We make equipment for fire services and works brigades, and sell it from a catalogue. Crews want a tracked, radio-controlled robot with a water monitor that goes where a firefighter shouldn't.

1. Volume: 150 a year.
2. Water: 40 L/s with 0.8 MPa at the nozzle, from at most 1.0 MPa at the inlets. Throw at least 55 m.
3. Hoses: two of 65 mm on G 2 1/2 threads. Either must be able to feed the monitor alone. The outlet under the nozzle is 2.5 inch NH male, for crews' own nozzles.
4. Aim by remote control: 50 degrees to each side at 15 degrees/s, and up to 75 degrees at 8 degrees/s. Downward, go as low as the robot can hold its recoil on wet concrete (friction 0.6). Give a straight jet and a fog of 100 degrees.
5. If power fails, the aim must stay put and be adjustable by hand.
6. Driving: 0.8 m/s, and a 25 degree ramp without load. Carry 350 kg spread over the deck. Loaded, pull 2.5 kN at the stern for short spells.
7. Energy: 30 minutes of driving at full power, charged by our 48 V chargers.
8. Access: through an 800 mm lift door into a car 1,400 mm deep, hoses off. Stows under 900 mm. Mass 175 kg. Can be slung from a crane.
9. Surroundings: wades 250 mm, electrics to IP65, and protects itself against radiant heat.
10. Control and video over 500 m of open ground, with an emergency stop at the stern.

Our shop cuts, folds, welds, turns, mills, cuts gears and paints. Suppliers offer castings, forgings, extrusions, mouldings, pressings, springs, rubber, heat treatment, plating and circuit boards.

## Design

### What the stream does to a light robot

At 0.8 MPa water leaves at √(2 × 800,000 / 1,000) = 40 m/s, so 40 kg/s push back with 1.6 kN. That is close to the robot's own weight, 1.7 kN at 175 kg.

Sliding sets the lowest aim. At 30 degrees the recoil pushes back with 1,386 N and down with 800 N, which needs a friction of 1,386 / (1,717 + 800) = 0.55. At 25 degrees it would need 0.61. The tilt stops at 30 degrees, which keeps some reserve.

Turned 55 degrees aside, the recoil tips the robot with 1,135 N × 0.546 m = 620 N m. Weight and downward recoil right it with 945 N m about the outer track edge, 346 from the middle.

The jet's line crosses both the pan and the tilt axis, so recoil gives neither drive any torque.

### Choices that shape the machine

| Question | Taken | Rejected | Why it loses |
|---|---|---|---|
| Track motors | Lengthwise, on right-angle reducers | In line with the sprockets | Motor, brake and encoder are 188 long; the reducer's face is 108 from the middle |
| Road wheels | Sprung trailing arms | Wheels fixed to the frame | One stone lifts a whole side and costs grip just when recoil needs it |
| Aiming | Single-start worms | Spur gears with brakes | A brake must be released before the monitor can be turned by hand |
| Swivel spigots | Turned on the cast elbows | Separate, bolted on | The joint would have to hold water, recoil and 3.6 kN of water thrust |

### Two drives in a narrow hull

Two 150 mm tracks, each 6 clear of a 380 mm hull, make 692 overall. Each side has a 1 kW, 48 V servo motor with a 20:1 reducer: 56 N m rated, 90 at peak, 150 rpm. Eight teeth at 48 pitch give 384 mm a turn, so 0.96 m/s and a radius of 61 mm. Together the tracks pull 1.8 kN rated and 2.9 kN at peak.

The sprocket overhangs its outer 6205 bearing by 34.5. Peak pull of 1.47 kN and 0.38 of belt tension make 1.85 kN there. That bends the 25 mm shaft with 64 N m, or 42 MPa, and loads the bearing with 1.85 × 79.5 / 45 = 3.3 kN.

### Fourteen sprung wheel pairs

Robot and load weigh (200 + 350) × 9.81 = 5.4 kN, or 385 N a wheel pair. Each spring has nine coils of 4.5 wire: 81,500 × 4.5⁴ / (8 × 20.5³ × 9) = 54 N/mm. At full bump it is 15.7 short of its free length, which gives 54 × 15.7 × 66 / 137 = about 405 N at the wheels and 5.7 kN in all. The wire bears 485 MPa, or about 650 with Wahl's factor.

On each side, seven stop pins limit the arms and dowel the two frame plates together. Their 9.98 ends in 10 mm holes allow only 0.02 between hole distances over 720. Plates drilled singly won't hold that, so each pair is drilled and reamed as one stack and stays a pair.

The arms slacken the track as they rise. A spring behind the idler moves it up to 18 forward to take this up. A plunger stops it after 0.5 the other way, so track pull can't draw the idler in.

### Swivels that hold water and aim

Pan and tilt use the same barrel. Two 70 × 90 × 10 stainless bearings, rated 12.4 kN, carry a spigot. At 1.0 MPa water lifts it with 3,632 mm² × 1.0 = 3.6 kN. The bearing under the cover takes this alone and axially, but 12.4 kN is a radial rating. Axially, handbooks allow so thin a bearing only about a quarter of its static rating, some 3.3 kN, so a stronger one must be fitted before release.

A 56-tooth bronze wheel sits between the bearings. The worm's lead angle is 3.6 degrees, against a friction angle of 5.7 at a coefficient of 0.1, so it locks itself. A handwheel turns each worm.

- Pan: 0.9 N m × 56 × 0.4 = 20 N m at 200 / 56 × 6 = 21 degrees/s.
- Tilt: 1.5 N m × 56 × 0.4 = 33.6 N m at nearly 12 degrees/s. About 6 kg of nozzle and water, 130 out, ask for 8 N m.

### One nozzle for jet and fog

A fixed baffle leaves 1,370 mm² at the barrel's mouth: 0.75 × 0.00137 × 40 = 41 L/s. A sliding sleeve around it leaves 1,510 mm², so it turns the water without throttling it. An M8 screw moves the sleeve 16 mm; a ball bearing takes its thrust.

### What each family is made of

| Pieces | Material | Process | What that asks |
|---|---|---|---|
| Hull, deck | S235 | Laser, folding, welding | Blind bosses under the deck's screws |
| Frame plates | S355 | Laser, reamed in pairs | Stock left in the reamed holes |
| Arms | 7075-T6 | Laser from plate, then machining | One thickness, bores in one holding |
| Wheels, wheel hubs, bearing housings | 6061-T6 | Turning | Round shapes |
| Sprocket shafts, axles, spacers | C45 | Turning, some grinding | Plain steps |
| Sprockets, stop pins, worms | 42CrMo4 | Laser or turning, hardening | Stock for grinding on seats |
| Waterway elbows, swivel barrels | 304 | Investment casting, turning | Stock on the spigots |
| Worm wheels | Phosphor bronze | Turning, hobbing | A throat round the worm |
| Nozzle barrel, sleeve | 6061-T6, anodised | Turning | Grooves for rings |
| Baffle, nozzle cover | 304 | Turning; laser and rolling | – |

At 150 a year, casting suits the bent waterways and swivel barrels; bar, tube, sheet or plate suits most of the rest. Tracks, gear motors, battery, drivers, radio, cameras and swivel inlets are bought. Each inlet has a check valve, so one hose can feed the monitor alone.

### Power, leads and water

A 48 V, 36 Ah battery in the bow balances the hoses. It feeds the drivers through a 100 A fuse, an isolator and a contactor. The stern's stop button cuts the contactor, the monitor motors and the track brakes' supply, so the brakes close. The electrical fittings on the stern reach below the 250 mm wading line and are IP67.

Leads to the deck end in plugs on service loops. Two cables cross the swivels: one has 450 of free length between its grips, the other 380. A spray head on a stalk wets the robot with 15 L/min.

### Building and servicing it

1. Weld, leak-test and coat the hull.
2. Lower in the gear motors; fit bearing housings and sprockets from outside.
3. Build each track frame on the bench, bolt it on, then lever the track over the wheels and set the idler.
4. Fit battery and electronics tray, plug in the deck and close it.
5. Weld and pressure-test three waterway sections, then join them at the swivels.
6. Fit nozzle, cables, hood and inlets; test at full flow.

The monitor stands on the deck, so both must come up to reach the electronics, but the charge and converter fuses change from outside. Frame plates are replaced in pairs.

### Against the brief

- **Flow:** likely to be missed. The nozzle passes 41 L/s at 0.8 MPa, if the waterway loses less than 0.2 MPa. At 12 m/s that is 2.8 velocity heads, and by handbook values its five tight right-angle turns alone take about 2.9. Bore or bends must be widened, then the flow tested. Throw is to be tested too.
- **Hoses and outlet:** the threads are met; full flow through one hose alone is to be tested.
- **Aim:** met, 55 degrees each way and 30 to 85 up, at 20 and 10 degrees/s or more. The lowest aim is to be tested: at 167 kg it needs 0.57 of the 0.6, and if the robot slides, the lower stop must rise.
- **Fog:** to be tested. The cone spreads 113 degrees, but the drawn-back sleeve's lip lies at the edge of the sheet. If it clips the fog, the sleeve must be shortened.
- **Power failure:** the worms hold the aim. The handwheels turn the gear motors along, so their effort is to be tested, and so is the hold under vibration.
- **Speed and ramp:** met, 0.96 m/s; the ramp takes 830 N of 1.8 kN, and a friction of 0.47.
- **350 kg:** to be tested. The springs have only 5 per cent in hand, and the deck's middle lies 57.5 ahead of the wheels', so an even load is likely to put the front arms on their stops, with about 470 N a wheel pair against 405. The front springs must become stiffer. The deck's largest free panel bears about 40 MPa.
- **Pull:** to be tested. Peak torque leaves 0.4 kN for rolling resistance under full load; the pull needs a friction of 0.46. If 0.4 kN is too little, the motors need more torque. Empty, the robot slips at about 1.2 kN.
- **Energy:** 1,728 Wh × 0.8 / 2,200 W = 38 minutes; to be tested, as is the chargers' match with the lithium battery. The buyer has yet to be asked for their charging voltage.
- **Size:** met, 692 wide, 1,267 long over the couplings, 792 high.
- **Mass:** missed, at an estimated 200 kg. Hull and deck alone take about 51. Before release hull and deck must become aluminium: at equal thickness that saves 51 × (1 − 2.7 / 7.85) = 33 kg and leaves 167, at which the lowest aim needs a friction of 1,386 / (1,638 + 800) = 0.57. Their strength has to be worked out anew, chiefly at the welds of frame bosses, lifting points and tow bar, and the robot weighed, as only 8 kg are in hand. The model still has both in steel.
- **Slinging:** the points hold, as two of four at 45 degrees carry 141 kg each, and an M10 eye bolt is allowed 170 at that angle. Whether the slings clear the monitor is to be tested; if not, they need a spreader.
- **Wading, IP65, heat, radio range:** to be tested.
- **Stern stop:** fitted, but one contact does all the cutting. Whether that reaches PL c, as ISO 13850 asks, has to be worked out.

One more weak spot remains: the two webs under the base elbow. At 6 mm thick and 34 apart they would bear an estimated 170 MPa, and 304 yields at about 205. They are 8 mm thick, and 32 apart to leave room for the fillets under the bend, which makes 170 × 6 / 8 × 34 / 32 = 135 MPa. A monitor that breaks loose under pressure can maim, so before release the webs must pass a load test.

design.py (build123d, millimetres) builds the pieces and their assembly, and ends with product, the parts list, where each made piece names the folder of its shop programs. Its other words: bodies: what moves as one, the first standing still; joins: how the copies of a body hold; joints: a tree, each at 0 in the pose drawn; stops: copies that meet at the end of a range; couples: gears, screws, belts and cables; springs: their two ends; cables: drawn only; order: each copy with the way it comes from, and how far; show: about six seconds of the product at work; bends: pressed aside as the other moves; carries: the load of its use; yearly: how many are made in a year; spec: the ratings, loads, sizes and flows of such a product; drives: what moves each axis; tools: tool points with their payload; tolerances: datums, sizes and fits that matter, by piece. Part 1 of 5:

FILE: design.py
"""Tracked firefighting robot with a 40 L/s remote water monitor. The bow is -x, the left side is -y."""

import functools
import math

from build123d import *


SIDES = (-1, 1)
EDGE = 0.5  # lead-in chamfer of turned pieces
SLIP = 0.04  # play of a located or running fit, taken off the shaft
GRIP = 0.05  # interference of a press fit
SEAT_GRIP = 0.02  # of a bearing's outer ring, N7
COARSE = {3: 0.5, 4: 0.7, 5: 0.8, 6: 1, 8: 1.25, 10: 1.5, 12: 1.75}  # ISO 261 pitches
CLEAR = {3: 3.4, 4: 4.5, 5: 5.5, 6: 6.6, 8: 9, 10: 11, 12: 13}  # ISO 273 holes
CORE = {3: 2.5, 4: 3.3, 5: 4.2, 6: 5, 8: 6.8, 10: 8.5, 12: 10.2}  # tap drills
RUN_OUT = 3  # pitches drilled beyond a blind thread
BONDED = {8: (8.7, 14, 1), 10: (10.7, 16, 1.5), 12: (12.7, 18, 1.5)}  # sealing washers: bore, outside, thickness

# ---------------------------------------------------------------- Hull and deck
BOW, STERN, KEEL, HULL_TOP = -470, 545, 106, 353
HULL_HALF, WALL, HULL_BEND = 190, 3, 4
BOW_CUT, STERN_CUT, BEVEL_X, BEVEL_Z = 80, 40, 50, 60
HULL_LINE = [(BOW, HULL_TOP), (BOW, KEEL + BOW_CUT), (BOW + BOW_CUT, KEEL), (STERN - STERN_CUT, KEEL),
             (STERN, KEEL + STERN_CUT), (STERN, HULL_TOP - BEVEL_Z), (STERN - BEVEL_X, HULL_TOP)]
INNER_HALF, FLOOR = HULL_HALF - WALL, KEEL + WALL
RIM_T, RIM_END, HATCH_HALF = 5, 492.5, 156
HATCHES = [(-445, -130), (65, 460)]  # over the battery and over the tray
RIB_T, RIB_H, RIB_HOLE, RIB_HOLES_Y = 5, 45, 25, (-140, -80, 80, 140)
RIBS = [(-120, HULL_TOP - RIM_T - RIB_H / 2), (50, HULL_TOP - RIM_T - RIB_H / 2), (-132, FLOOR + RIB_H / 2)]
STAY_W = 25  # an upright behind each frame boss
DOUBLER_T, DOUBLER_X, DOUBLER_TOP = 5, 375, 285  # inside each side wall, behind the sprocket's bearings
GASKET_T, GASKET_GAP = 6, 4  # closed-cell foam, squeezed by a third
RIM_BOSS = {6: (12, 16, 12, 9), 10: (20, 24, 16, 16)}  # by thread: neck, collar, depth of thread, height of collar
DECK_BOSS_L = 22
DECK_T, DECK_LIP = 3, 3
DECK_UNDER = HULL_TOP + GASKET_GAP
DECK_TOP = DECK_UNDER + DECK_T
DECK_SCREW_Y, DECK_SCREW_X, DECK_SCREW_PITCH, BOW_SCREW_X = 171, -247, 181, -456
DECK_SCREWS = [(DECK_SCREW_X + DECK_SCREW_PITCH * k, s * DECK_SCREW_Y) for s in SIDES for k in range(5)]
DECK_SCREWS += [(BOW_SCREW_X, s * y) for s in SIDES for y in (DECK_SCREW_Y, DECK_SCREW_Y / 3)]
PEDESTAL_X, PEDESTAL_L, PEDESTAL_W, PEDESTAL_H, PEDESTAL_BEVEL = -35, 148, 224, 25, 6
PEDESTAL_TOP = DECK_TOP + PEDESTAL_H
PEDESTAL_HOLES = [(i * 61, s * 94) for i in SIDES for s in SIDES]
PEDESTAL_SCREWS = [(PEDESTAL_X + x, y) for x, y in PEDESTAL_HOLES]
PEDESTAL_BORE, PEDESTAL_BORE_DEPTH = 11, 3
LIFT_RINGS = [(-390, s * DECK_SCREW_Y) for s in SIDES]
LIFT_EYES = [(476, s * 130) for s in SIDES]
PANEL_Z, PANEL_HOLE, PANEL_YS = 260, 22.3, (-125, -75, -30, 15)  # on the stern: stop button, charge socket, charge fuse, converter fuse
ISOLATOR_Y, ISOLATOR_THREAD, ISOLATOR_L, ISOLATOR_STUD_Y, ISOLATOR_STUD_L = 75, 48, 50, 13, 15  # with two M8 studs
STOP_L, CHARGE_L, HOLDER_L = 47, 28, 60  # behind the stern's face
TOW_Y, TOW_Z, TOW_BAR_T, TOW_BAR_H = 125, 180, 12, 30
TOW_BAR_HALF = INNER_HALF - DOUBLER_T

# ---------------------------------------------------------------- Running gear
TRACK_Y, TRACK_W, BELT_T, TREAD_H = 271, 150, 10, 8
TRACK_PITCH, TRACK_LINKS = 48, 50  # the wheels are laid out for this length on the belt's middle line
TREAD_FOOT, TREAD_TOP, TREAD_GAP = 32, 22, 9  # two staggered rows of blocks
GUIDE_IN, GUIDE_OUT, GUIDE_H, GUIDE_L = 23, 29, 14, 24  # lugs between the twin wheels: it takes 34 of slack to lift them over the idler
WINDOW_L, WINDOW_W = 22, 16  # for the sprocket's teeth
WHEEL_D, WHEEL_W, WHEEL_DISH, WHEEL_RIM = 102, 22, 2, 8
WHEEL_HOLLOW = 10  # of the inner face
WHEEL_HOLE, WHEEL_HOLE_PCD, WHEEL_HOLES = 16, 60, 6
WHEEL_X, WHEEL_PITCH, STATIONS = -290, 120, 7
WHEEL_Z = TREAD_H + BELT_T + WHEEL_D / 2
WHEEL_IN = 31  # from the track's middle to a wheel's inner face
NUT_SEAT = WHEEL_IN + WHEEL_W - WHEEL_DISH
AXLE_D, AXLE_THREAD, AXLE_SHOULDER, AXLE_END, SPACER_D, SPACER_FACE = 12, 10, 49, 66, 16, 26
WHEEL_BEARING = (12, 28, 8, 17.1)  # 6001: bore, outside, width, inner ring
HUB_HALF = 36  # hubs and carriers reach into the wheels' hollows, so that a bearing stands under each wheel
WHEEL_HUB_D, WHEEL_HUB_BORE, WHEEL_HUB_COLLAR, WHEEL_HUB_LEAD = 35, 24, (39, 3), 0.1
IDLER, IDLER_D, IDLER_HOLE, IDLER_HOLE_PCD = (-464, 216), 124, 21, 76
IDLER_AXLE_D, IDLER_THREAD, IDLER_AXLE_END, IDLER_SPACER_D, IDLER_SPACER_FACE = 15, 12, 69, 20, 30
IDLER_BEARING = (15, 32, 9, 20.4)  # 6002
CARRIER_D, CARRIER_SPIGOT, CARRIER_LIP = 50, 42, 27
TENSION_AHEAD, TENSION_BACK = 18, 12  # the carrier's travel in its slots
TENSION_D, TENSION_WIRE, TENSION_COILS, TENSION_L, TENSION_FREE = 22, 3, 9.5, 44, 74  # 380 N as set, 150 N at the slot's end
TENSION_FOOT, POCKET_PLAY = 20, 0.6  # the spring's pocket in the carrier, from its axis
PLUNGER_STEM, PLUNGER_GAP, PLUNGER_D, PLUNGER_T, PLUNGER_CUP = 15, 0.5, 24, 6, (10.2, 4)
BLOCK_X, BLOCK_L, BLOCK_H, BLOCK_SCREW_Z, JACK_L = -370, 20, 50, 16, 60
JACK_HEAD = IDLER[0] + TENSION_FOOT + TENSION_L + PLUNGER_T - PLUNGER_CUP[1] + JACK_L
JACK_WINDOW, JACK_WINDOW_Z = (44, 34), IDLER[1] + 2  # room for the spanner
RAMP, RAMP_D = (-375, 98), 66
ROLLER_X, ROLLER_D = (-184, 51, 366), 48
ROLLER_FLANGE, ROLLER_NOSE, ROLLER_EYE = (30.5, 1.5), 17, 38  # a sealed, flanged 6001 stands in an eye of each plate
ROLLER_SEAT = WHEEL_BEARING[1] - SEAT_GRIP
ROLLER_FLOAT = 0.6  # under each flange, for the plate's tolerance and coat: the axle's nuts clamp the inner rings alone
ROLLER_LIFT = 0.5  # into the belt's upper run
SPROCKET, SPROCKET_TEETH, SPROCKET_ROOT, SPROCKET_T = (469, 192), 8, 56, 12
SPROCKET_TIP, TOOTH_FOOT, TOOTH_TOP = 74, 16, 6  # it takes 35 of slack to lift the belt over the teeth, and full bump makes 21
ARM_RUN, ARM_DROP, ARM_T = 125, 90, 20
ARM_L, ARM_ANGLE = math.hypot(ARM_RUN, ARM_DROP), math.degrees(math.atan2(ARM_DROP, ARM_RUN))
ARM_HUB_R, ARM_BOSS_R, ARM_WAIST, ARM_BELLY, ARM_NECK, ARM_FILLET = 17, 21.5, 11, 58, 68, 5  # the neck clears the ramp wheel's axle
ARM_PAD, ARM_POCKET = 32, 3  # the ledge under the spring
CLIP_32, CLIP_52 = (33.7, 1.2), (55, 2)  # DIN 472: groove, thickness
CLIP_15, CLIP_25, CLIP_35 = (14.3, 1), (23.9, 1.2), (33, 1.5)  # DIN 471
CLIP_PLAY = 0.1
ARM_BUSH, BUSH_FLANGE_T = (12, 18, 24, 12), 3  # bore, outside, flange, length
PIVOT_RING = (ARM_BUSH[2], 4)  # round each bush's flange, squeezed between arm and plate: keeps grit out and grease in
WASHER_T, IDLER_WASHER_T = 2, 2.5  # ISO 7089
STOP_R, STOP_PIN_D, STOP_HEAD, STOP_HOLE = 28, 10, (14, 2), 16.5  # the pin crosses this hole from droop to bump
BUMP = 9  # the arms are drawn as the robot stands, unladen
DROOP = 2 * math.degrees(math.asin((STOP_HOLE - STOP_PIN_D) / 2 / STOP_R)) - BUMP
ARM_RANGE = (-round(DROOP, 2), BUMP)
STOP_CENTRE = polar(STOP_R * math.cos(math.radians(DROOP + BUMP) / 2), (DROOP - BUMP) / 2)
SEAT_AT, SPRING_LEAN = (72, 33), 12  # the seat's screw, aft of the pivot and above it; so leaning, the spring bends in an even arc
SPRING_D, SPRING_WIRE, SPRING_COILS, SPRING_L, SPRING_FREE = 25, 4.5, 9, 65, 70.5
SEAT_D, SEAT_H, SEAT_PIP, SEAT_PIP_H, SEAT_STEM, SEAT_STEM_H = 29, 14, 15.5, 6, 9, 48
BUFFER_D, BUFFER_H, BUFFER_STUD = 8, 8, 6  # inside the spring; it meets the arm before the stop pin does
SPRING_FOOT = Rot(0, 0, ARM_ANGLE) * Pos(SEAT_AT) * Rot(0, 0, -SPRING_LEAN) * Pos(0, -SEAT_H / 2 - SPRING_L)  # on the arm; y runs up the spring
FRAME_T, FRAME_GAP = 5, 27
FRAME_OUT = FRAME_GAP / 2 + FRAME_T
NOSE_IN = FRAME_OUT + ROLLER_FLOAT + ROLLER_FLANGE[1]  # where a roller's nose meets its bearing
FRAME_SLOT_W, FRAME_SLOT_L, FRAME_SLOT_AT = 12, 30, (42, 44)  # along and above the arm's line
PIVOT_Z = WHEEL_Z + ARM_DROP
WHEELS = [(WHEEL_X + WHEEL_PITCH * k, WHEEL_Z) for k in range(STATIONS)]
PIVOTS = [(x - ARM_RUN, PIVOT_Z) for x, _ in WHEELS]
BOSSES = [(PIVOTS[k][0] + 23, PIVOT_Z + 42) for k in (1, 3, 5, 6)]
BOSS_D, BOSS_SPIGOT, BOSS_THREAD, BOSS_HOLE, FRAME_SPACER_D = 32, 20, 18, 12, 20
BOSS_L = TRACK_Y - FRAME_OUT - HULL_HALF
BLOCK_SCREWS = [(BLOCK_X, IDLER[1] + s * BLOCK_SCREW_Z) for s in SIDES]

# ---------------------------------------------------------------- Track drive; sizes along the shaft count from the robot's middle
DRIVE_BEARING, DRIVE_BEARINGS_Y = (25, 52, 15, 33.6), (184, 229)  # 6205
SEAL = (30, 47, 7)
HOUSING_IN, HOUSING_OUT, HOUSING_D, HOUSING_FLANGE, HOUSING_FLANGE_T, HOUSING_PCD = 150, 253, 64, 102, 10, 86
HOUSING_ROOM = (54, 177)  # round the coupling
REDUCER_Y, REDUCER_PILOT, REDUCER_PCD, REDUCER_SHAFT, REDUCER_SHAFT_L, REDUCER_FLANGE_T = 108, 80, 100, 22, 38, 10  # size 90 planetary
LANTERN_D, LANTERN_ROOM, LANTERN_THREAD, LANTERN_SPIGOT = 112, 40, 14, (68, 4)
LANTERN_L = INNER_HALF - DOUBLER_T - REDUCER_Y
LANTERN_SCREWS, LANTERN_HEAD_ROOM = [(0, s * HOUSING_PCD / 2) for s in SIDES], 10.5  # hold the gear motor while the housing is off
MOTOR_AXIS, MOTOR_SQUARE, MOTOR_FACE, MOTOR_L, BRAKE_L, ENCODER_L = 58, 80, 120, 115, 45, 28
SHAFT_IN, SHAFT_STEP, HUB_Y, SHAFT_OUT, SHAFT_TAP = 147, 180, 255, 289, 22
COUPLING_Y, COUPLING_L, COUPLING_D = 113.5, 66, 40
KEY_L, SMALL_KEY, LARGE_KEY = 28, (6, 6, 3.5), (8, 7, 4)  # DIN 6885: width, height, depth in the shaft
KEYS_Y = (130, 163.5, 272)
HUB_D, HUB_L, HUB_FLANGE, HUB_PCD, CAP_D, CAP_T = 44, 35, 82, 66, 48, 5
HUB_FLANGE_T = TRACK_Y - SPROCKET_T / 2 - HUB_Y

# ---------------------------------------------------------------- Battery and electrics
BATTERY_X, BATTERY = -260, (250, 260, 210)
MAT_T = 4
BATTERY_Z = FLOOR + MAT_T
BAR_Z = BATTERY_Z + BATTERY[2] + GASKET_GAP  # on a pad of the gasket's foam
BAR_W, BAR_L, BAR_T, BAR_POST_Y, POST_D, POST_THREAD = 40, 304, 8, 140, 16, 14
TERMINAL_X, TERMINAL_Y = 60, 80
TRAY_X, TRAY_L, TRAY_W, TRAY_T, TRAY_Z = 265, 370, 300, 4, 255
TRAY_TOP = TRAY_Z + TRAY_T
TRAY_POSTS = [(x, s * 140) for x in (105, 315) for s in SIDES]
TRAY_CABLE_HOLES, TRAY_CABLE_HOLE = [(278, s * 125) for s in SIDES], 30
UNIT_EAR, UNIT_EAR_T = 12, 3  # each unit has an ear at both ends
SOCKET_D, SOCKET_H = 10, 8  # studs and keyed sockets stand in a row on each unit
UNITS = {  # length, width, height and sockets of the case; places and turn on the tray
    "Track driver": ((120, 95, 45, 6), [(372, -58, 0), (372, 58, 0)]),
    "Monitor converter": ((86, 64, 32, 4), [(145, 5, 0)]),
    "Camera converter": ((44, 50, 28, 2), [(225, 102, 90)]),
    "Radio": ((70, 60, 25, 6), [(140, 90, 0)]),
    "Contactor": ((46, 44, 50, 3), [(232, 20, 90)]),
    "Main fuse": ((122, 36, 40, 2), [(278, -25, 90)]),  # ANL: studs 61 apart
    "Precharge resistor": ((50, 16, 16, 2), [(236, -62, 90)]),
}
BOARD, BOARD_L, BOARD_W, BOARD_T, BOARD_LIFT = (152, -84), 124, 92, 1.6, 10
BOARD_PLUGS = {"supply": (-43, 36), "monitor": (-3, 36), "contactor": (27, 36), "stop": (44, 36), "lamps": (43, -37),
               "drivers": (25, -38), "radio": (-53, 12), "left sensor": (-42, -38), "right sensor": (-26, -38)}
BOARD_HOLES = [(i * (BOARD_L / 2 - 5), s * (BOARD_W / 2 - 5)) for i in SIDES for s in SIDES] + [(0, s * 26) for s in SIDES]

# ---------------------------------------------------------------- Deck fittings
LAMPS, LAMP_Z, LAMP_W, LAMP_H = [(-436, s * 122) for s in SIDES], 46, 64, 52
CAMERA_X, CAMERA_Z, CAMERA_PITCH, CAMERA_W, CAMERA_FRONT, CAMERA_BACK = -430, 422, 8, 66, 82, 24
BRACKET_T, BRACKET_BEND, CAMERA_BRACKET_W, CAMERA_PIVOT_DROP = 3, 3, 30, 14
VISOR_T, VISOR_LIP, VISOR_EDGE = 1.5, 6, 24  # its lower edge, above the tilting screws
CAMERA_SCREWS = [(CAMERA_X, s * 14) for s in SIDES]
SENSORS, SENSOR_PITCH, SENSOR_RISE, SENSOR_D, SENSOR_L = [(-160, s * 113) for s in SIDES], 20, 24, 20, 40
SENSOR_BRACKET_W, SENSOR_FOOT, SENSOR_SCREW_X = 26, 30, 20
DECK_PLUGS, DECK_PLUG_H, DECK_PLUG_THREAD = [(-142, s * 138) for s in SIDES] + [(-365, 20), (330, 100)], 10, 10  # M12, for sensors and cameras
SPARE_SCREWS = [(74, -123), (109, -138)]  # close two spare mounting points
TRUNK_GLANDS, TRUNK_Z = [(-385, -100), (400, -140)], 24
MONITOR_PLUG, MONITOR_PLUG_H = (140, 66), 52
AERIAL, AERIAL_L, HOOD_AERIAL_L = (420, -116), 222, 44
STRAP_X, STRAP_W, STRAP_HALF, STRAP_H, STRAP_FOOT, STRAP_SCREW_Y = 290, 30, 63, 126, 30, 81
SADDLE_X, SADDLE_W, SADDLE_H, SADDLE_FOOT, SADDLE_SCREW = 240, 96, 42, 34, (22, 38)

# ---------------------------------------------------------------- Waterway
PAN_X, PAN_Z, PAN_POSE, PAN_RANGE = -30, 549, -15, 55
TILT_AHEAD, TILT_Z, TILT_POSE, TILT_RANGE = 114, 546, 35, (30, 85)
BORE, NECK_D = 65, 73
PIPE_Z, PIPE_D, PIPE_WALL, PIPE_FROM, PIPE_TO = 428, 88.9, 3, 60, 186  # DN80 tube
BASE_D, BASE_BEND = 76, 55
FOOT_FROM, FOOT_TO, FOOT_W, FOOT_T = -38, 16, 136, 12  # from the pan axis
FOOT_WEB, WEB_FOOT, WEB_TOP, WEB_H, WEB_FILLET = 8, 84, 68, 52, 1.5  # the webs cradle the bend up to its flanks
FOOT_WEBS = [(-28, 44), (4, 30)]  # place and lean, square to the bend
FOOT_BOLTS, FOOT_BOLT_D, FOOT_BOLT_H, FOOT_BOLT_HEAD, FOOT_BOLT_L = [(-12, s * 54) for s in SIDES], 16, 54, 19, 32
BRANCH_Y, BRANCH_D, FORK_WALL = 65, 76, 3.5  # hanging plumb, the couplings leave 35 between them for a spanner
FORK_ROWS = [(255, 0, PIPE_D), (268, 1, PIPE_D), (295, 9, 87), (330, 27, 81), (365, 46, 78), (395, 59, BRANCH_D), (417, 64, BRANCH_D), (430, BRANCH_Y, BRANCH_D)]  # x, offset, diameter
FORK_END = FORK_ROWS[-1][0]
FORK_BEAD_X, FORK_BEAD_Y, FORK_BEAD = 375, 51, 3  # a raised band round each branch
NIPPLE_L, INLET_THREAD, INLET_PITCH, INLET_THREAD_L = 60, 75.2, 2.309, 22  # ISO 228 G 2 1/2
INLET_KNEE, INLET_DROOP, INLET_SPLAY, INLET_NECK = 115, 20, 10, 8
TRUNNION_Z, TRUNNION_D, TRUNNION_SPAN, TRUNNION_THREAD = INLET_KNEE - 24, 22, 88, 9
FLAP_SEAT, FLAP_SEAT_Z, FLAP_BAR, FLAP_D, FLAP_T, FLAP_PIN, FLAP_OPEN = 57, 43, 10, 62, 2, 3, 85  # each inlet's check valve
FLAP_Y, FLAP_Z = 2.6, FLAP_SEAT_Z - FLAP_T - 0.5  # its two hinges
DRAIN_X, DRAIN_D, DRAIN_L, DRAIN_THREAD, DRAIN_PITCH = 120, 20, 11, 13.2, 1.337  # ISO 228 G 1/4, under the feed pipe
DRAIN_Z = PIPE_Z - PIPE_D / 2 + PIPE_WALL - DRAIN_L
TIE_X, TIE_W, TIE_T, TIE_WINDOW = 165, 7.6, 1.5, (10, 28)
GOOSE_Z, GOOSE_BEND, GOOSE_LEG, RETURN_BEND = 678, 50, 140, 45
GRIP_Z, GRIP_D, GRIP_BORE, GRIP_SEAT, GRIP_L, LUG_D, LUG_Y = 734, 34, 17, 25, 30, 38, (-3, 27)
BALL_R, BALL_WALL, BALL_NECK = 47, 3.5, 76
BALL_PAD, BALL_PAD_R, BALL_PAD_LEAN = (22, 11), 47.5, 45  # for the drain screw: foot and face, height over the centre
OUTLET_THREAD, OUTLET_PITCH, OUTLET_RELIEF, OUTLET_END = 77.9, 3.387, (88, 95, 73), 116  # NFPA 1963, 2.5 inch NH
STALK_D, STALK_WALL, STALK_BEND, STALK_THREAD, STALK_PITCH = 17.2, 3.2, 35, 14, 1.411  # 3/8 inch schedule 80 pipe, NPT
STALK_HOLE = 17.5
STALK = [(84, 0, PIPE_Z + PIPE_D / 2 - PIPE_WALL), (84, 0, 530), (56, -29, 595), (56, -29, 690)]  # clear of the tilt handwheel at full pan
VALVE_FLATS, VALVE_L, VALVE_PORT = 24, 40, 10
VALVE_TOP = VALVE_L - VALVE_PORT
HOOD_X, HOOD_Z, HOOD_END, HOOD_HALF, HOOD_T, HOOD_BEND, HOOD_SLOPE, HOOD_SKIRT = 44, 582, 190, 78, 1.5, 2, 9, 474
HOOD_SLOT, HOOD_AERIAL = (-22, 28, 35), (132, -56)  # the stalk's slot: y, width, depth
SHELF_X, SHELF_L, SHELF_H, SHELF_SCREW_X, SHELF_SCREW_Z, SHELF_HOLE, SHELF_HOLE_Y = 140, 80, 26, 26, 17, 16, 54
SHELF_T, SHELF_BEND, SHELF_TONGUE, SHELF_GLANDS = 4, 5, 34, [(-27, s * 54) for s in SIDES]
SHELF_Z = PIPE_Z + PIPE_D / 2
JUNCTION = (60, 56, 40, 5)

# ---------------------------------------------------------------- Swivel, alike for pan and tilt; z = 0 is the worm's plane
# The barrel's foot is a weld neck, so long that the seam leaves the finished bores true.
BARREL = [(BASE_D, -65), (BASE_D, -56), (86, -46), (86, -38), (104, -33), (104, -22), (98, -18), (98, 7), (106, 11), (106, 35), (114, 38), (114, 44)]  # diameter, z
BARREL_FOOT, BARREL_D, (RIM_D, BARREL_TOP) = BARREL[0][1], BARREL[-3][0], BARREL[-1]
SWIVEL_BEARING, SWIVEL_BALL, SWIVEL_BEARINGS_Z = (70, 90, 10, 77), 5.5, (-24, 30)  # 61814, stainless
NUT_ROOM, NUT_ROOM_Z, SEAL_BORE, SEAL_BORE_Z = 85, -35, 68.2, -47
WATER_RING, WATER_RING_Z, WATER_GROOVE = (67, 3), -41, (72.8, 3.8)
WIPER_RING, WIPER_Z, WIPER_GROOVE = (80, 2), 46, (83.3, 2.7)
SPIGOT_NOSE, SPIGOT_TIP, SPIGOT_THREAD_Z, SPIGOT_PITCH, COLLAR_D, SPIGOT_TOP = 68, -46.5, -34, 1.5, 76, 58
NOSE_LEAD = (66.6, 3)  # eases the nose into the water ring: diameter at the tip, length
WIPER_LAND, SPIGOT_BORE, SPIGOT_BLEND, CAST_STOCK = 80, 62, 5, 1.5  # each spigot is cast on its elbow, and turned outside only
WHEEL_KEY, WHEEL_KEY_L, WHEEL_KEY_Z, WHEEL_KEYS_AT = (3, 3, 1.8), 25, 4, (270, 90)  # DIN 6885; where it stands in the pan and the tilt barrel
JOINT_T = 0.5  # oil-proof jointing under every cover
RING_NUT_D, RING_NUT_T, SPANNER_HOLE = 80, 8, (4, 2.5)
COVER_TOP, COVER_PCD, COVER_SCREWS, COVER_RELIEF, BARREL_THREAD = 50, 100, 6, 84, 8
MODULE, WHEEL_TEETH, GEAR_TEETH, PRESSURE, BACKLASH = 1.5, 56, 28, 20, 0.15
WORM_D, WORM_HALF, WORM_NECK, WORM_END, WORM_STUB, WORM_WHEEL_W = 24, 22, 16, 84, 10, 12  # single start, self-locking
LEAD_ANGLE = math.degrees(math.asin(MODULE / WORM_D))
WORM_LEAD = math.pi * MODULE / math.cos(math.radians(LEAD_ANGLE))
WORM_X = (WORM_D + WHEEL_TEETH * WORM_LEAD / math.pi) / 2
WHEEL_PITCH_R, WHEEL_BORE = WORM_X - WORM_D / 2, SWIVEL_BEARING[0] - SEAT_GRIP
THROAT_R, WORM_WHEEL_D = WORM_D / 2 - MODULE, 89  # the rim is hollowed round the worm
WORM_ROOT_W = WORM_LEAD / 2 + BACKLASH - 2.5 * MODULE * math.tan(math.radians(PRESSURE))
TUBE_D, TUBE_HALF, TUBE_PCD, PILOT, RELIEF_D, WORM_CAP_T = 44, 48, 36, 2, 22, 7  # a bearing stands PILOT proud of each end
JOURNAL = TUBE_HALF + PILOT - WHEEL_BEARING[2]
WORM_FLOAT = 0.2  # end play in the cap, so that its screws do not load the balls
LIMIT_D, LIMIT_Z, LIMIT_W, LIMIT_CORNER = 88, 25, 8, 2.2  # a flange on the worm wheel, with a gap for each axis
LIMIT_AT, LIMIT_TIP, LIMIT_L, LIMIT_DOG = 135, 40.5, 20, (5.5, 4)  # the bolt that stands in the gap
LIMIT_GAPS = [[LIMIT_AT - WHEEL_KEYS_AT[0] + PAN_POSE + s * PAN_RANGE for s in SIDES], [LIMIT_AT - WHEEL_KEYS_AT[1] + end - TILT_POSE for end in TILT_RANGE]]  # from the keyway
SWITCH_AT, SWITCH_TIP, SWITCH_L = 90, 45, 22  # the home switch sees the flange on one side of home and the gap on the other
NIPPLE_AT, WEEP_AT, WEEP_D = (65, 16), (170, -31.4), 3  # angle and height of the grease nipple, and of the hole behind the water ring
FLUSH_AT, BAND_D = (230, -28.5), BARREL[4][0]
GEAR_CENTRES = MODULE * GEAR_TEETH
CASE_W, CASE_R, CASE_PLATE_T, CASE_H, CASE_ROOM, CASE_DEPTH, CASE_TURN = 56, 6, 5, 20, 48, 16.5, 45
CASE_TOP = CASE_PLATE_T + JOINT_T + CASE_H
STUB_RING, STUB_POCKET = (10, 2), (13.2, 2.4)  # seals the handwheel's stub; the hub keeps it in
CASE_SCREWS, CASE_BOLTS = ([(GEAR_CENTRES / 2 + i * (GEAR_CENTRES / 2 + 21.5), s * 21.5) for s in SIDES] for i in SIDES)  # tapped at the worm, with nuts at the motor
GEAR_Z, GEAR_HUB, GEAR_HUB_L, GEAR_W, GEAR_SCREW_Z = 5.5, 20, 7.5, 8, 4
HAND_Z, HAND_D, HAND_HUB, HAND_HUB_L, HAND_SCREW_Z, EXTENSION_L = 74, 90, 22, 24, 6, 94
FLAT, FLAT_L = 1, 6  # under each set screw
TILT_WORM_SLOPE = 14
KEY_SEATS_AT = (WHEEL_KEYS_AT[0] - PAN_POSE, WHEEL_KEYS_AT[1] + TILT_WORM_SLOPE + TILT_POSE - 90)  # on the gooseneck and on the outlet elbow
TILT_Y = BALL_R + SPIGOT_TOP
RETURN_Y = TILT_Y - BARREL_FOOT
RETURN_SPAN = math.hypot(TILT_AHEAD, GOOSE_Z - TILT_Z)
GEARHEAD_D, GEARHEAD_BOSS, GEARHEAD_PCD, GEARHEAD_SHAFT, GEARHEAD_SHAFT_L, GEARHEAD_THREAD = 36, 22, 28, 8, 20, 7
FAST_GEARHEAD_L, SLOW_GEARHEAD_L, CAN_L, CAN_CAP_L = 33, 39.5, 57, 14

# ---------------------------------------------------------------- Nozzle; z runs along the jet from the tilt axis
NOZZLE_PLATE_Z, NOZZLE_PLATE_T, NOZZLE_R, ACTUATOR_X, ACTUATOR_R, ACTUATOR_WEB = 100, 20, 50, -68, 26, 5
NOZZLE_FACE = NOZZLE_PLATE_Z + NOZZLE_PLATE_T
NOZZLE_REAR, NOZZLE_LIP, NOZZLE_HUB, NOZZLE_STEP, NOZZLE_D, NOZZLE_MOUTH = 93, 94, 88, 142, 64.4, 218
NOZZLE_SEAT, NOZZLE_RELIEF, THROAT, THROAT_Z = 118.5, (111, 80), 50, 141
SPIDER_D, SPIDER_T, SPIDER_HUB, SPIDER_VANE, SPIDER_CORNER, STEM_D, STEM_THREAD_L = 72, 10, 18, 4, 3.5, 12, 24
BAFFLE_D, BAFFLE_CONE, BAFFLE_Z, BAFFLE_END = 48, 216.5, 228.5, 231  # leaves 1,370 mm2, of which the jet fills 0.75: 41 L/s at 0.8 MPa
SLEEVE_RING, SLEEVE_RING_Z, SLEEVE_GROOVE = (61, 2.5), 200, (61, 3.4)
GUIDE_RING, GUIDE_RINGS_Z, GUIDE_GROOVE = (4, 1.55), (159, 211), (61.8, 4.2)  # PTFE bands on which the sleeve slides
SLEEVE_Z, SLEEVE_D, SLEEVE_TIP_D, SLEEVE_TIP, SLEEVE_BORE = 156, 74, 70, 238, 65  # 1,510 mm2 round the baffle, so that the sleeve only turns the jet
YOKE_THREAD, SHIELD_THREAD, SLEEVE_PITCH, SLEEVE_RELIEF = 72, 72, 1, (1.6, 2)  # the relief's depth on the diameter and its width
SHIELD_Z, SHIELD_D, SHIELD_T = 208, 125, 6
YOKE_Z, YOKE_T, YOKE_D, YOKE_EYE, YOKE_RELIEF = 158, 8, 86, 20, 3.5
LEAD_HUB, LEAD_FROM, LEAD_STEP, LEAD_END, LEAD_SET_Z = 19, 120.5, 140.5, 167, 125  # M8 screw
THRUST_R, THRUST_T, THRUST_ROOM, THRUST_Z, THRUST_EAR = 21, 20, (35, 4.5), 128.5, 5  # a 6002 in this block takes the screw's thrust both ways
THRUST_SCREWS, THRUST_THREAD, KEY_HOLE = [(7, s * 22) for s in SIDES], 11, 3
SHROUD_END, SHROUD_T = 168, 1.5
SHROUD_SCREWS, SHROUD_THREAD, SHROUD_POST_D = [(-48, s * 24) for s in SIDES], 9, 8
GUTTER_X, GUTTER_W, GUTTER_DEPTH = ACTUATOR_X - THRUST_R, 10, 3  # drains shroud and thrust block over the plate's lowest edge
PATTERN_RANGE = (NOZZLE_STEP - SLEEVE_Z, SHROUD_END - YOKE_Z - YOKE_T)

# ---------------------------------------------------------------- Grips of the two cables that cross the swivels
FLEX_D = 6
P_CLIP_W, P_CLIP_T, P_CLIP_LINER, P_CLIP_REACH, P_CLIP_HOLE = 9, 0.4, 1.2, 12.5, 4.3  # DIN 3016-1, for M4
P_CLIP_R = FLEX_D / 2 + P_CLIP_LINER + P_CLIP_T
P_CLIP_EYE_Z = 2 * P_CLIP_T - P_CLIP_R  # the eye lies beside the cover's rim, which leaves the bolt's head free for a socket
P_CLIP_BOLT = 3  # the lowest of the tilt swivel's cover
NOZZLE_TIE_Z, NOZZLE_TIE_W, NOZZLE_TIE_T, NOZZLE_TIE_HEAD = 51, 4.8, 1.3, (5.6, 8, 8)  # round the outlet pipe, beside its seam
NOZZLE_TIE_AT, NOZZLE_TIE_SLANT = 20, 45  # the cable passes under it right of the pipe's top, aslant, so that its loop falls to the left of the ball


# ---------------------------------------------------------------- Sketches and cutters
def bolt_circle(pcd, count, start=0):
    return [polar(pcd / 2, start + 360 * k / count) for k in range(count)]


def half_section(*points):
    """The section to revolve about Z, from (diameter, z) corners."""
    with BuildSketch(Plane.XZ) as section:
        with BuildLine():
            Polyline(*[(d / 2, z) for d, z in points], close=True)
        make_face()
    return section.sketch


def stepped(start, outside, inside=(), edge=EDGE):
    """Half section of a turned piece from z = start. Steps are (diameter, z where it ends); each square edge gets a lead-in."""
    def stairs(steps):
        begins = [start] + [z for _, z in steps]
        return [Vector(d / 2, z) for (d, end), begin in zip(steps, begins) for z in (begin, end)]

    ring = stairs(outside) + stairs(inside or [(0, outside[-1][1])])[::-1]
    corners = []
    for before, here, after in zip(ring[-1:] + ring, ring, ring[1:] + ring[:1]):
        come, go = here - before, after - here
        size = min(edge, 0.3 * come.length, 0.3 * go.length)
        if here.X > 0 and come.cross(go).Z > 0 and size >= 0.2:
            corners += [here - come.normalized() * size, here + go.normalized() * size]
        else:
            corners.append(here)
    return half_section(*[(2 * p.X, p.Y) for p in corners])


def mouths(part, *diameters):
    """The round edges of these sizes."""
    return part.edges().filter_by(GeomType.CIRCLE).filter_by(lambda edge: any(abs(2 * edge.radius - d) < 0.001 for d in diameters))


def groove(d_from, d_to, z, width):
    return half_section((d_from, z), (d_to, z), (d_to, z + width), (d_from, z + width))


def blind_depth(d, depth):
    return depth + RUN_OUT * COARSE[d]


@functools.cache
def tapped(d, depth):
    """A blind tapped hole down from z = 0, with its run-out and drill point."""
    bottom = -blind_depth(d, depth)
    with BuildPart() as hole:
        revolve(half_section((0, 0), (d, 0), (d, -depth), (CORE[d], -depth), (CORE[d], bottom), (0, bottom - 0.3 * CORE[d])), Axis.Z)
    return hole.part


def rounded(points, radius, plane=Plane.XY):
    with BuildSketch(plane) as outline:
        with BuildLine():
            FilletPolyline(*points, radius=radius, close=True)
        make_face()
    return outline.sketch


def folded(points, t, radius, plane=Plane.XZ):
    """Edge view of a folded strip: the points are one face's corners, and the metal lies to their left."""
    line = [Vector(p) for p in points]
    ways = [(b - a).normalized() for a, b in zip(line, line[1:])]
    lefts = [Vector(-w.Y, w.X) for w in ways]
    other = [p + (a + b) * (t / (1 + a.dot(b))) for p, a, b in zip(line, lefts[:1] + lefts, lefts + lefts[-1:])]
    with BuildSketch(plane) as strip:
        with BuildLine():
            Polyline(*line, *other[::-1], close=True)
        make_face()
        for k in range(1, len(line) - 1):
            inner, outer = (other[k], line[k]) if ways[k - 1].cross(ways[k]).Z > 0 else (line[k], other[k])
            fillet(strip.vertices().sort_by_distance(inner)[0], radius)
            fillet(strip.vertices().sort_by_distance(outer)[0], radius + t)
    return strip.sketch


def pipe(d, points, radius):
    """A round bar along straights and bends."""
    with BuildPart() as bar:
        with BuildLine() as path:
            FilletPolyline(*points, radius=radius)
        with BuildSketch(Plane(points[0], z_dir=Vector(points[1]) - Vector(points[0]))):
            Circle(d / 2)
        sweep(path=path.wire())
    return bar.part


def inside_corners(part):
    """The edges where two faces meet in a hollow."""
    def hollow(edge):
        point = edge @ 0.5
        first, *second = [face.normal_at(point) for face in part.faces() if any(edge.is_same(e) for e in face.edges())]
        return bool(second) and first.get_angle(second[0]) > 8 and part.is_inside(point + (first - second[0]).normalized() * 0.3)

    return part.edges().filter_by(hollow)


def gear_outline(teeth):
    """Involute teeth, the first on +x."""
    pitch_r = MODULE * teeth / 2
    base_r = pitch_r * math.cos(math.radians(PRESSURE))
    root_r, tip_r = pitch_r - 1.25 * MODULE, pitch_r + MODULE

    def half(r):
        involute = [math.tan(a) - a for a in (math.radians(PRESSURE), math.acos(min(base_r / r, 1)))]
        return math.degrees(math.pi / 2 / teeth - BACKLASH / 2 / pitch_r + involute[0] - involute[1])

    flank = (max(base_r, root_r + 0.4 * MODULE), pitch_r, tip_r)
    foot = half(flank[0]) + math.degrees(0.2 * MODULE / root_r)
    up, down = ([polar(r, way * half(r)) for r in flank] for way in SIDES)
    with BuildLine() as tooth:
        Line(polar(root_r, -foot), up[0])
        ThreePointArc(*up)
        Line(up[2], down[2])
        ThreePointArc(*down[::-1])
        Polyline(down[0], polar(root_r, foot), polar(root_r, 360 / teeth - foot))
    return Face(Wire([edge.rotate(Axis.Z, 360 * k / teeth) for k in range(teeth) for edge in tooth.edges()]))


# ---------------------------------------------------------------- Layout of the track
def on_arm(pivot, along, above):
    a, b = polar(along, -ARM_ANGLE), polar(above, 90 - ARM_ANGLE)
    return pivot[0] + a[0] + b[0], pivot[1] + a[1] + b[1]


def tangent(first, second):
    """The direction in which the belt's outside faces between two wheels (centre, radius), going clockwise."""
    ((x0, z0), r0), ((x1, z1), r1) = first, second
    return math.degrees(math.atan2(z1 - z0, x1 - x0) + math.acos((r0 - r1) / math.hypot(x1 - x0, z1 - z0)))


LOOP = [(SPROCKET, SPROCKET_ROOT), (WHEELS[-1], WHEEL_D / 2), (WHEELS[0], WHEEL_D / 2), (RAMP, RAMP_D / 2), (IDLER, IDLER_D / 2)]
LOOP_FACES = [tangent(a, b) for a, b in zip(LOOP, LOOP[1:] + LOOP[:1])]
TOP_FACE = LOOP_FACES[-1]
ROLLERS = [(x, IDLER[1] + ROLLER_LIFT + ((IDLER_D - ROLLER_D) / 2 - (x - IDLER[0]) * polar(1, TOP_FACE)[0]) / polar(1, TOP_FACE)[1]) for x in ROLLER_X]
SMALL_WHEELS = [RAMP] + ROLLERS
STOP_PINS = [on_arm(p, STOP_R, 0) for p in PIVOTS]
SEATS = [(x + SEAT_AT[0], z + SEAT_AT[1]) for x, z in PIVOTS]
FRAME_SCREWS = PIVOTS + SEATS + BLOCK_SCREWS


def belt_line(out):
    """The belt's line at a height over its inner face, clockwise from the top of the sprocket."""
    with BuildLine() as line:
        for k, (centre, r) in enumerate(LOOP):
            after, after_r = LOOP[(k + 1) % len(LOOP)]
            arc = CenterArc(centre, r + out, LOOP_FACES[k - 1], -((LOOP_FACES[k - 1] - LOOP_FACES[k]) % 360))
            Line(arc @ 1, Vector(after) + Vector(polar(after_r + out, LOOP_FACES[k])))
    return line.wire()


def belt_marks(phase):
    """A place on the belt's middle at each pitch, x along the belt and y outward."""
    spans = []
    for k, (centre, r) in enumerate(LOOP):
        after, after_r = LOOP[(k + 1) % len(LOOP)]
        r, face = r + BELT_T / 2, LOOP_FACES[k]
        run = Vector(after) + Vector(polar(after_r + BELT_T / 2, face)) - Vector(centre) - Vector(polar(r, face))
        spans.append((centre, r, LOOP_FACES[k - 1], math.radians((LOOP_FACES[k - 1] - face) % 360) * r, run.length))
    length = sum(arc + run for *_, arc, run in spans)
    marks = []
    for k in range(TRACK_LINKS):
        s = (k + phase) * TRACK_PITCH % length
        for centre, r, face, arc, run in spans:
            if s <= arc + run:
                face -= math.degrees(min(s, arc) / r)
                marks.append(Pos(Vector(centre) + Vector(polar(r, face)) + Vector(polar(max(s - arc, 0), face - 90))) * Rot(0, 0, face - 90))
                break
            s -= arc + run
    return marks


def unit_screws(size):
    return [(s * (size[0] + UNIT_EAR) / 2, 0) for s in SIDES]


def unit_sockets(size):
    length, _, height, count = size
    return [((k - (count - 1) / 2) * length / count, 0, height + SOCKET_H) for k in range(count)]


TRAY_SCREWS = [(x + polar(u, turn)[0], y + polar(u, turn)[1]) for size, places in UNITS.values() for x, y, turn in places for u, _ in unit_screws(size)]

BOARD_POSTS = [(BOARD[0] + x, BOARD[1] + y) for x, y in BOARD_HOLES]
SENSOR_SCREWS = [(x - SENSOR_SCREW_X, y) for x, y in SENSORS]
STRAP_SCREWS = [(STRAP_X, s * STRAP_SCREW_Y) for s in SIDES]
SADDLE_SCREWS = [(SADDLE_X + SADDLE_SCREW[0], s * SADDLE_SCREW[1]) for s in SIDES]
DECK_BOSSES = CAMERA_SCREWS + SENSOR_SCREWS + SADDLE_SCREWS + STRAP_SCREWS + SPARE_SCREWS
RIM_TAPS = [(6, DECK_SCREWS + PEDESTAL_SCREWS), (10, LIFT_RINGS + LIFT_EYES)]
TRAY_TAPS = [(4, TRAY_SCREWS), (3, BOARD_POSTS)]


# ---------------------------------------------------------------- Hull
def make_hull_side():
    with BuildPart() as side:
        with BuildSketch() as flat:
            with BuildLine():
                fold = FilletPolyline(*HULL_LINE, radius=HULL_BEND + WALL)
                Line(fold @ 0, fold @ 1)
            make_face()
            with Locations(SPROCKET):
                Circle(HOUSING_D / 2 + 0.2, mode=Mode.SUBTRACT)
                with PolarLocations(HOUSING_PCD / 2, 6):
                    Circle(CLEAR[8] / 2, mode=Mode.SUBTRACT)
                with Locations(*LANTERN_SCREWS):
                    Circle(LANTERN_HEAD_ROOM / 2, mode=Mode.SUBTRACT)
            with Locations(*BOSSES):
                Circle(BOSS_SPIGOT / 2 + 0.15, mode=Mode.SUBTRACT)
        extrude(amount=WALL / 2, both=True)
    return side.part


def make_drive_doubler():
    back, clip = STERN - WALL, STERN_CUT + 2
    with BuildPart() as doubler:
        with BuildSketch():
            Polygon((DOUBLER_X, FLOOR), (back - clip, FLOOR), (back, FLOOR + clip), (back, DOUBLER_TOP), (DOUBLER_X, DOUBLER_TOP), align=None)
            with Locations(SPROCKET):
                Circle(LANTERN_SPIGOT[0] / 2 + 0.15, mode=Mode.SUBTRACT)
                with PolarLocations(HOUSING_PCD / 2, 6):
                    Circle(CLEAR[8] / 2, mode=Mode.SUBTRACT)
                with Locations(*LANTERN_SCREWS):
                    Circle(CLEAR[5] / 2, mode=Mode.SUBTRACT)
        extrude(amount=DOUBLER_T / 2, both=True)
    return doubler.part


def make_tow_bar():
    with BuildPart() as bar:
        Box(TOW_BAR_H, 2 * TOW_BAR_HALF, TOW_BAR_T)
        with Locations(*[(0, s * TOW_Y) for s in SIDES]):
            Hole(10 / 2)
    return bar.part


def make_hull_belly():
    with BuildPart() as belly:
        extrude(folded(HULL_LINE, WALL, HULL_BEND), amount=INNER_HALF, both=True)
        with BuildSketch(Plane.YZ.offset(STERN)):
            with Locations(*[(y, PANEL_Z) for y in PANEL_YS]):
                Circle(PANEL_HOLE / 2)
            with Locations((ISOLATOR_Y, PANEL_Z)):
                Circle(ISOLATOR_THREAD / 2 + 0.2)
            with Locations(*[(s * TOW_Y, TOW_Z) for s in SIDES]):
                Circle(CLEAR[10] / 2)
        extrude(amount=-WALL, mode=Mode.SUBTRACT)
    return belly.part


def rim_outline(play):
    with BuildSketch() as flat:
        with Locations(((BOW + WALL + RIM_END) / 2, 0)):
            Rectangle(RIM_END - BOW - WALL, 2 * INNER_HALF)
        for front, back in HATCHES:
            with Locations(((front + back) / 2, 0)):
                RectangleRounded(back - front, 2 * HATCH_HALF, 5, mode=Mode.SUBTRACT)
        for d, places in RIM_TAPS:
            with Locations(*places):
                Circle((RIM_BOSS[d][0] + play) / 2, mode=Mode.SUBTRACT)
    return flat.sketch


def make_hull_rim():
    with BuildPart() as rim:
        extrude(rim_outline(0.3), amount=RIM_T)
    return rim.part


def make_deck_gasket():
    with BuildPart() as gasket:
        extrude(rim_outline(0.5), amount=GASKET_T)
    return gasket.part


def rim_boss(d):
    """Welded in from below. Its thread is blind, so no water passes, and the deck is drawn down on its face."""
    neck, collar, depth, height = RIM_BOSS[d]
    with BuildPart() as boss:
        revolve(stepped(-RIM_T - height, [(collar, -RIM_T), (neck, GASKET_GAP)]), Axis.Z)
        with Locations((0, 0, GASKET_GAP)):
            add(tapped(d, depth), mode=Mode.SUBTRACT)
    return boss.part


def make_rim_boss():
    return rim_boss(6)


def make_lifting_boss():
    return rim_boss(10)


def make_hull_rib():
    with BuildPart() as rib:
        with BuildSketch():
            Rectangle(2 * INNER_HALF, RIB_H)
            with Locations(*[(y, 0) for y in RIB_HOLES_Y]):
                Circle(RIB_HOLE / 2, mode=Mode.SUBTRACT)  # cable ways
        extrude(amount=RIB_T / 2, both=True)
    return rib.part


def make_hull_stay():
    with BuildPart() as stay:
        Box(STAY_W, HULL_TOP - RIM_T - FLOOR, RIB_T, align=(Align.MIN, Align.MIN, Align.CENTER))
    return stay.part


def make_frame_boss():
    with BuildPart() as boss:
        revolve(stepped(-WALL, [(BOSS_SPIGOT, 0), (BOSS_D, BOSS_L)]), Axis.Z)
        with Locations((0, 0, BOSS_L)):
            add(tapped(10, BOSS_THREAD), mode=Mode.SUBTRACT)
    return boss.part


def post(height):
    with BuildPart() as bar:
        Cylinder(POST_D / 2, height, align=(Align.CENTER, Align.CENTER, Align.MIN))
        with Locations((0, 0, height)):
            add(tapped(6, POST_THREAD), mode=Mode.SUBTRACT)
    return bar.part


def make_battery_post():
    return post(BAR_Z - FLOOR)


def make_tray_post():
    return post(TRAY_Z - FLOOR)


def make_deck_boss():
    return post(DECK_BOSS_L)


def make_deck():
    back = HULL_LINE[-1][0]
    holes = [(CLEAR[d], places) for d, places in RIM_TAPS + [(6, DECK_BOSSES), (8, LAMPS), (12, [AERIAL])]]
    holes += [(12.3, DECK_PLUGS), (20.5, TRUNK_GLANDS), (25.5, [MONITOR_PLUG])]
    with BuildPart() as deck:
        with BuildSketch():
            with Locations(((BOW + back) / 2, 0)):
                RectangleRounded(back - BOW + 2 * DECK_LIP, 2 * (HULL_HALF + DECK_LIP), 5)
            for d, places in holes:
                with Locations(*places):
                    Circle(d / 2, mode=Mode.SUBTRACT)
        extrude(amount=DECK_T)
    return deck.part


PEDESTAL_TAPS = [(PAN_X + x - PEDESTAL_X, y) for x, y in FOOT_BOLTS]


def make_pedestal():
    with BuildPart() as block:
        Box(PEDESTAL_L, PEDESTAL_W, PEDESTAL_H, align=(Align.CENTER, Align.CENTER, Align.MIN))
        chamfer(block.edges().group_by(Axis.Z)[-1], PEDESTAL_BEVEL)
        with Locations(*[(x, y, PEDESTAL_H) for x, y in PEDESTAL_HOLES]):
            CounterBoreHole(CLEAR[6] / 2, PEDESTAL_BORE / 2, PEDESTAL_BORE_DEPTH)
        with Locations(*PEDESTAL_TAPS):
            Hole(10 / 2)
    return block.part


# ---------------------------------------------------------------- Track frames and suspension
def frame_outline():
    """The plate runs up round the rollers' bearings, and has a lobe at each arm and a lug for the ramp wheel."""
    (ix, iz), (rx, rz), tail = IDLER, RAMP, SEATS[-1][0] + 18
    edge = [(ix - 34, iz + 33), (ix - 48, iz + 14), (ix - 48, iz - 14), (ix - 34, iz - 33), (PIVOTS[0][0] - 20, PIVOT_Z - 10),
            (rx - 20, rz - 10), (rx - 1, rz - 25), (rx + 21, rz - 10), (rx + 22, PIVOT_Z - 8)]
    for x, z in PIVOTS[1:]:
        edge += [(x - 22, z - 8), (x + 8, z - 28), (x + 32, z - 28), (x + 50, z - 8)]
    edge[-1] = (tail - 24, PIVOT_Z - 8)
    edge += [(tail, SPROCKET[1]), (tail, ROLLERS[2][1]), (tail - 16, ROLLERS[2][1] + 16), (ROLLERS[0][0], ROLLERS[0][1] + 17), (rx + 30, iz + 44)]
    with BuildSketch() as flat:
        add(rounded(edge, 8))
        with Locations(*ROLLERS):
            Circle(ROLLER_EYE / 2)
        with Locations((ix + (TENSION_BACK - TENSION_AHEAD) / 2, iz)):
            SlotCenterToCenter(TENSION_BACK + TENSION_AHEAD, CARRIER_SPIGOT + 0.6, mode=Mode.SUBTRACT)
        for d, places in ((8.5, FRAME_SCREWS), (BOSS_HOLE, BOSSES), (STOP_PIN_D, STOP_PINS), (ROLLER_SEAT, SMALL_WHEELS)):
            with Locations(*places):
                Circle(d / 2, mode=Mode.SUBTRACT)
    return flat.sketch


def make_inner_plate():
    with BuildPart() as plate:
        with BuildSketch():
            add(frame_outline())
            with Locations(*[on_arm(p, *FRAME_SLOT_AT) for p in PIVOTS]):
                SlotOverall(FRAME_SLOT_L, 1.5 * FRAME_SLOT_W, rotation=90 - ARM_ANGLE, mode=Mode.SUBTRACT)  # lets mud out of the springs
        extrude(amount=FRAME_T / 2, both=True)
    return plate.part


def make_outer_plate():
    with BuildPart() as plate:
        with BuildSketch():
            add(frame_outline())
            with Locations(*[on_arm(p, *FRAME_SLOT_AT) for p in PIVOTS]):
                SlotOverall(FRAME_SLOT_L, FRAME_SLOT_W, rotation=90 - ARM_ANGLE, mode=Mode.SUBTRACT)
            with Locations((JACK_HEAD, JACK_WINDOW_Z)):
                RectangleRounded(*JACK_WINDOW, 5, mode=Mode.SUBTRACT)
        extrude(amount=FRAME_T / 2, both=True)
    return plate.part


ARM_NIPPLE = Pos(0, -ARM_HUB_R) * Rot(90, 0, 0)  # feeds the room between the two bushes


def make_arm():
    heel, toe = [tuple((SPRING_FOOT * Pos(s * ARM_PAD / 2, ARM_POCKET)).position)[:2] for s in SIDES]
    edge = [(0, -ARM_HUB_R), (ARM_BELLY, -ARM_HUB_R), (ARM_NECK, -ARM_WAIST), (ARM_L, -ARM_WAIST), (ARM_L, ARM_WAIST), toe, heel, (STOP_R + 8, ARM_HUB_R), (0, ARM_HUB_R)]
    with BuildPart() as arm:
        with BuildSketch() as flat:
            Polygon(*edge, align=None)
            fillet(flat.vertices().filter_by_position(Axis.X, STOP_R, ARM_NECK + 1), ARM_FILLET)
            Circle(ARM_HUB_R)
            with Locations((ARM_L, 0)):
                Circle(ARM_BOSS_R)
        extrude(amount=ARM_T / 2, both=True)
        Hole(ARM_BUSH[1] / 2)
        with Locations(STOP_CENTRE):
            Hole(STOP_HOLE / 2)
        with Locations((ARM_L, 0)):
            Hole(WHEEL_HUB_D / 2)
        chamfer(mouths(arm.part, ARM_BUSH[1], WHEEL_HUB_D), EDGE)
        with Locations(SPRING_FOOT * Pos(0, ARM_POCKET) * Rot(-90, 0, 0)):
            Hole((SPRING_D + POCKET_PLAY) / 2, ARM_POCKET)  # the spring stands in this pocket
        with Locations(ARM_NIPPLE):
            Hole(6 / 2, ARM_HUB_R)
    return arm.part


def hub_bores(size, lip):
    """A bearing's seat in each end, and the lip between them."""
    seat, floor = size[1] - SEAT_GRIP, HUB_HALF - size[2]
    return [(seat, -floor), (lip, floor), (seat, HUB_HALF)]


HUB_GROOVE = -ARM_T / 2 - CLIP_35[1] - CLIP_PLAY


def make_wheel_hub():
    """Pressed into the arm up to its collar, and locked by a circlip."""
    lead, (collar, collar_t) = WHEEL_HUB_D - WHEEL_HUB_LEAD, WHEEL_HUB_COLLAR
    with BuildPart() as hub:
        revolve(stepped(-HUB_HALF, [(lead, -ARM_T / 2), (WHEEL_HUB_D + GRIP, ARM_T / 2), (collar, ARM_T / 2 + collar_t), (lead, HUB_HALF)],
                        hub_bores(WHEEL_BEARING, WHEEL_HUB_BORE)), Axis.Z)
        revolve(groove(CLIP_35[0], collar, HUB_GROOVE, CLIP_35[1] + CLIP_PLAY), Axis.Z, mode=Mode.SUBTRACT)
    return hub.part


def sleeve(d, bore, length):
    with BuildPart() as tube:
        revolve(stepped(0, [(d, length)], [(bore, length)], 0.3), Axis.Z)
    return tube.part


def make_pivot_sleeve():
    return sleeve(ARM_BUSH[0] - SLIP, 8.2, FRAME_GAP)


def make_frame_spacer():
    return sleeve(FRAME_SPACER_D, 10.5, FRAME_GAP)


def make_stop_pin():
    """Pressed into the inner plate; it dowels the outer plate to it."""
    head, head_t = STOP_HEAD
    with BuildPart() as pin:
        revolve(stepped(-FRAME_OUT - head_t, [(head, -FRAME_OUT), (STOP_PIN_D + GRIP, -FRAME_GAP / 2), (STOP_PIN_D - SLIP / 2, FRAME_OUT)]), Axis.Z)
    return pin.part


def coil(d, wire, length):
    with BuildPart() as spring:
        revolve(groove(d - 2 * wire, d, 0, length), Axis.Z)
    return spring.part


def make_spring():
    return coil(SPRING_D, SPRING_WIRE, SPRING_L)


def make_tension_spring():
    return coil(TENSION_D, TENSION_WIRE, TENSION_L)


SEAT_TIP = -SEAT_H / 2 - SEAT_STEM_H


def make_spring_seat():
    """Its pip centres the spring, and its stem carries the buffer."""
    with BuildPart() as seat:
        revolve(stepped(SEAT_TIP, [(SEAT_STEM, -SEAT_H / 2 - SEAT_PIP_H), (SEAT_PIP, -SEAT_H / 2), (SEAT_D, SEAT_H / 2)]), Axis.Z)
        Box(2 * SEAT_D, FRAME_GAP, -2 * SEAT_TIP, mode=Mode.INTERSECT)  # flats for the two plates
        with Locations(Plane.XZ):
            Hole(8.5 / 2)
        with Locations(Pos(0, 0, SEAT_TIP) * Rot(180, 0, 0)):
            add(tapped(3, BUFFER_STUD + 1), mode=Mode.SUBTRACT)
    return seat.part


def axle(d, thread, shoulder, end):
    with BuildPart() as bar:
        revolve(stepped(-end, [(thread, -shoulder), (d, shoulder), (thread, end)], edge=1), Axis.Z)
    return bar.part


def make_road_axle():
    return axle(AXLE_D, AXLE_THREAD, AXLE_SHOULDER, AXLE_END)


def make_idler_axle():
    return axle(IDLER_AXLE_D, IDLER_THREAD, AXLE_SHOULDER, IDLER_AXLE_END)


def make_roller_spacer():
    return sleeve(SPACER_D, AXLE_D + 0.2, 2 * (NOSE_IN - WHEEL_BEARING[2]))


def make_hub_spacer():
    return sleeve(SPACER_D, AXLE_D + 0.2, 2 * (HUB_HALF - WHEEL_BEARING[2]))


def make_carrier_spacer():
    return sleeve(IDLER_SPACER_D, IDLER_AXLE_D + 0.2, 2 * (HUB_HALF - IDLER_BEARING[2]))


def wheel_spacer(size, face):
    """Its nose bears on the inner ring alone, its broad face on the wheel."""
    length = WHEEL_IN + WHEEL_HOLLOW - HUB_HALF
    with BuildPart() as spacer:
        revolve(stepped(0, [(math.floor(size[3]), 1), (face, length)], [(size[0] + 0.2, length)], 0.2), Axis.Z)
    return spacer.part


def make_axle_spacer():
    return wheel_spacer(WHEEL_BEARING, SPACER_FACE)


def make_idler_spacer():
    return wheel_spacer(IDLER_BEARING, IDLER_SPACER_FACE)


def disc_wheel(d, bore, hole, pcd):
    with BuildPart() as wheel:
        revolve(stepped(0, [(d, WHEEL_W)], [(d - 2 * WHEEL_RIM, WHEEL_HOLLOW), (bore + 0.1, WHEEL_W - WHEEL_DISH), (d - 2 * WHEEL_RIM, WHEEL_W)], 1), Axis.Z)
        with PolarLocations(pcd / 2, WHEEL_HOLES):
            Hole(hole / 2)
    return wheel.part


def make_road_wheel():
    return disc_wheel(WHEEL_D, AXLE_D, WHEEL_HOLE, WHEEL_HOLE_PCD)


def make_idler():
    return disc_wheel(IDLER_D, IDLER_AXLE_D, IDLER_HOLE, IDLER_HOLE_PCD)


def small_wheel(d):
    with BuildPart() as wheel:
        revolve(stepped(NOSE_IN - WHEEL_IN, [(ROLLER_NOSE, 0), (d, WHEEL_W)], [(AXLE_D + 0.1, WHEEL_W - WHEEL_DISH), (d - 2 * WHEEL_RIM, WHEEL_W)], 0.3), Axis.Z)
    return wheel.part


def make_ramp_wheel():
    return small_wheel(RAMP_D)


def make_return_roller():
    return small_wheel(ROLLER_D)


def make_idler_carrier():
    half = FRAME_GAP / 2 - 0.2
    with BuildPart() as carrier:
        revolve(stepped(-HUB_HALF, [(CARRIER_SPIGOT, -half), (CARRIER_D, half), (CARRIER_SPIGOT, HUB_HALF)], hub_bores(IDLER_BEARING, CARRIER_LIP)), Axis.Z)
        with BuildSketch(Plane.YZ.offset(TENSION_FOOT)):
            Circle((TENSION_D + POCKET_PLAY) / 2)  # the tension spring stands in this pocket
        extrude(amount=CARRIER_D, mode=Mode.SUBTRACT)
    return carrier.part
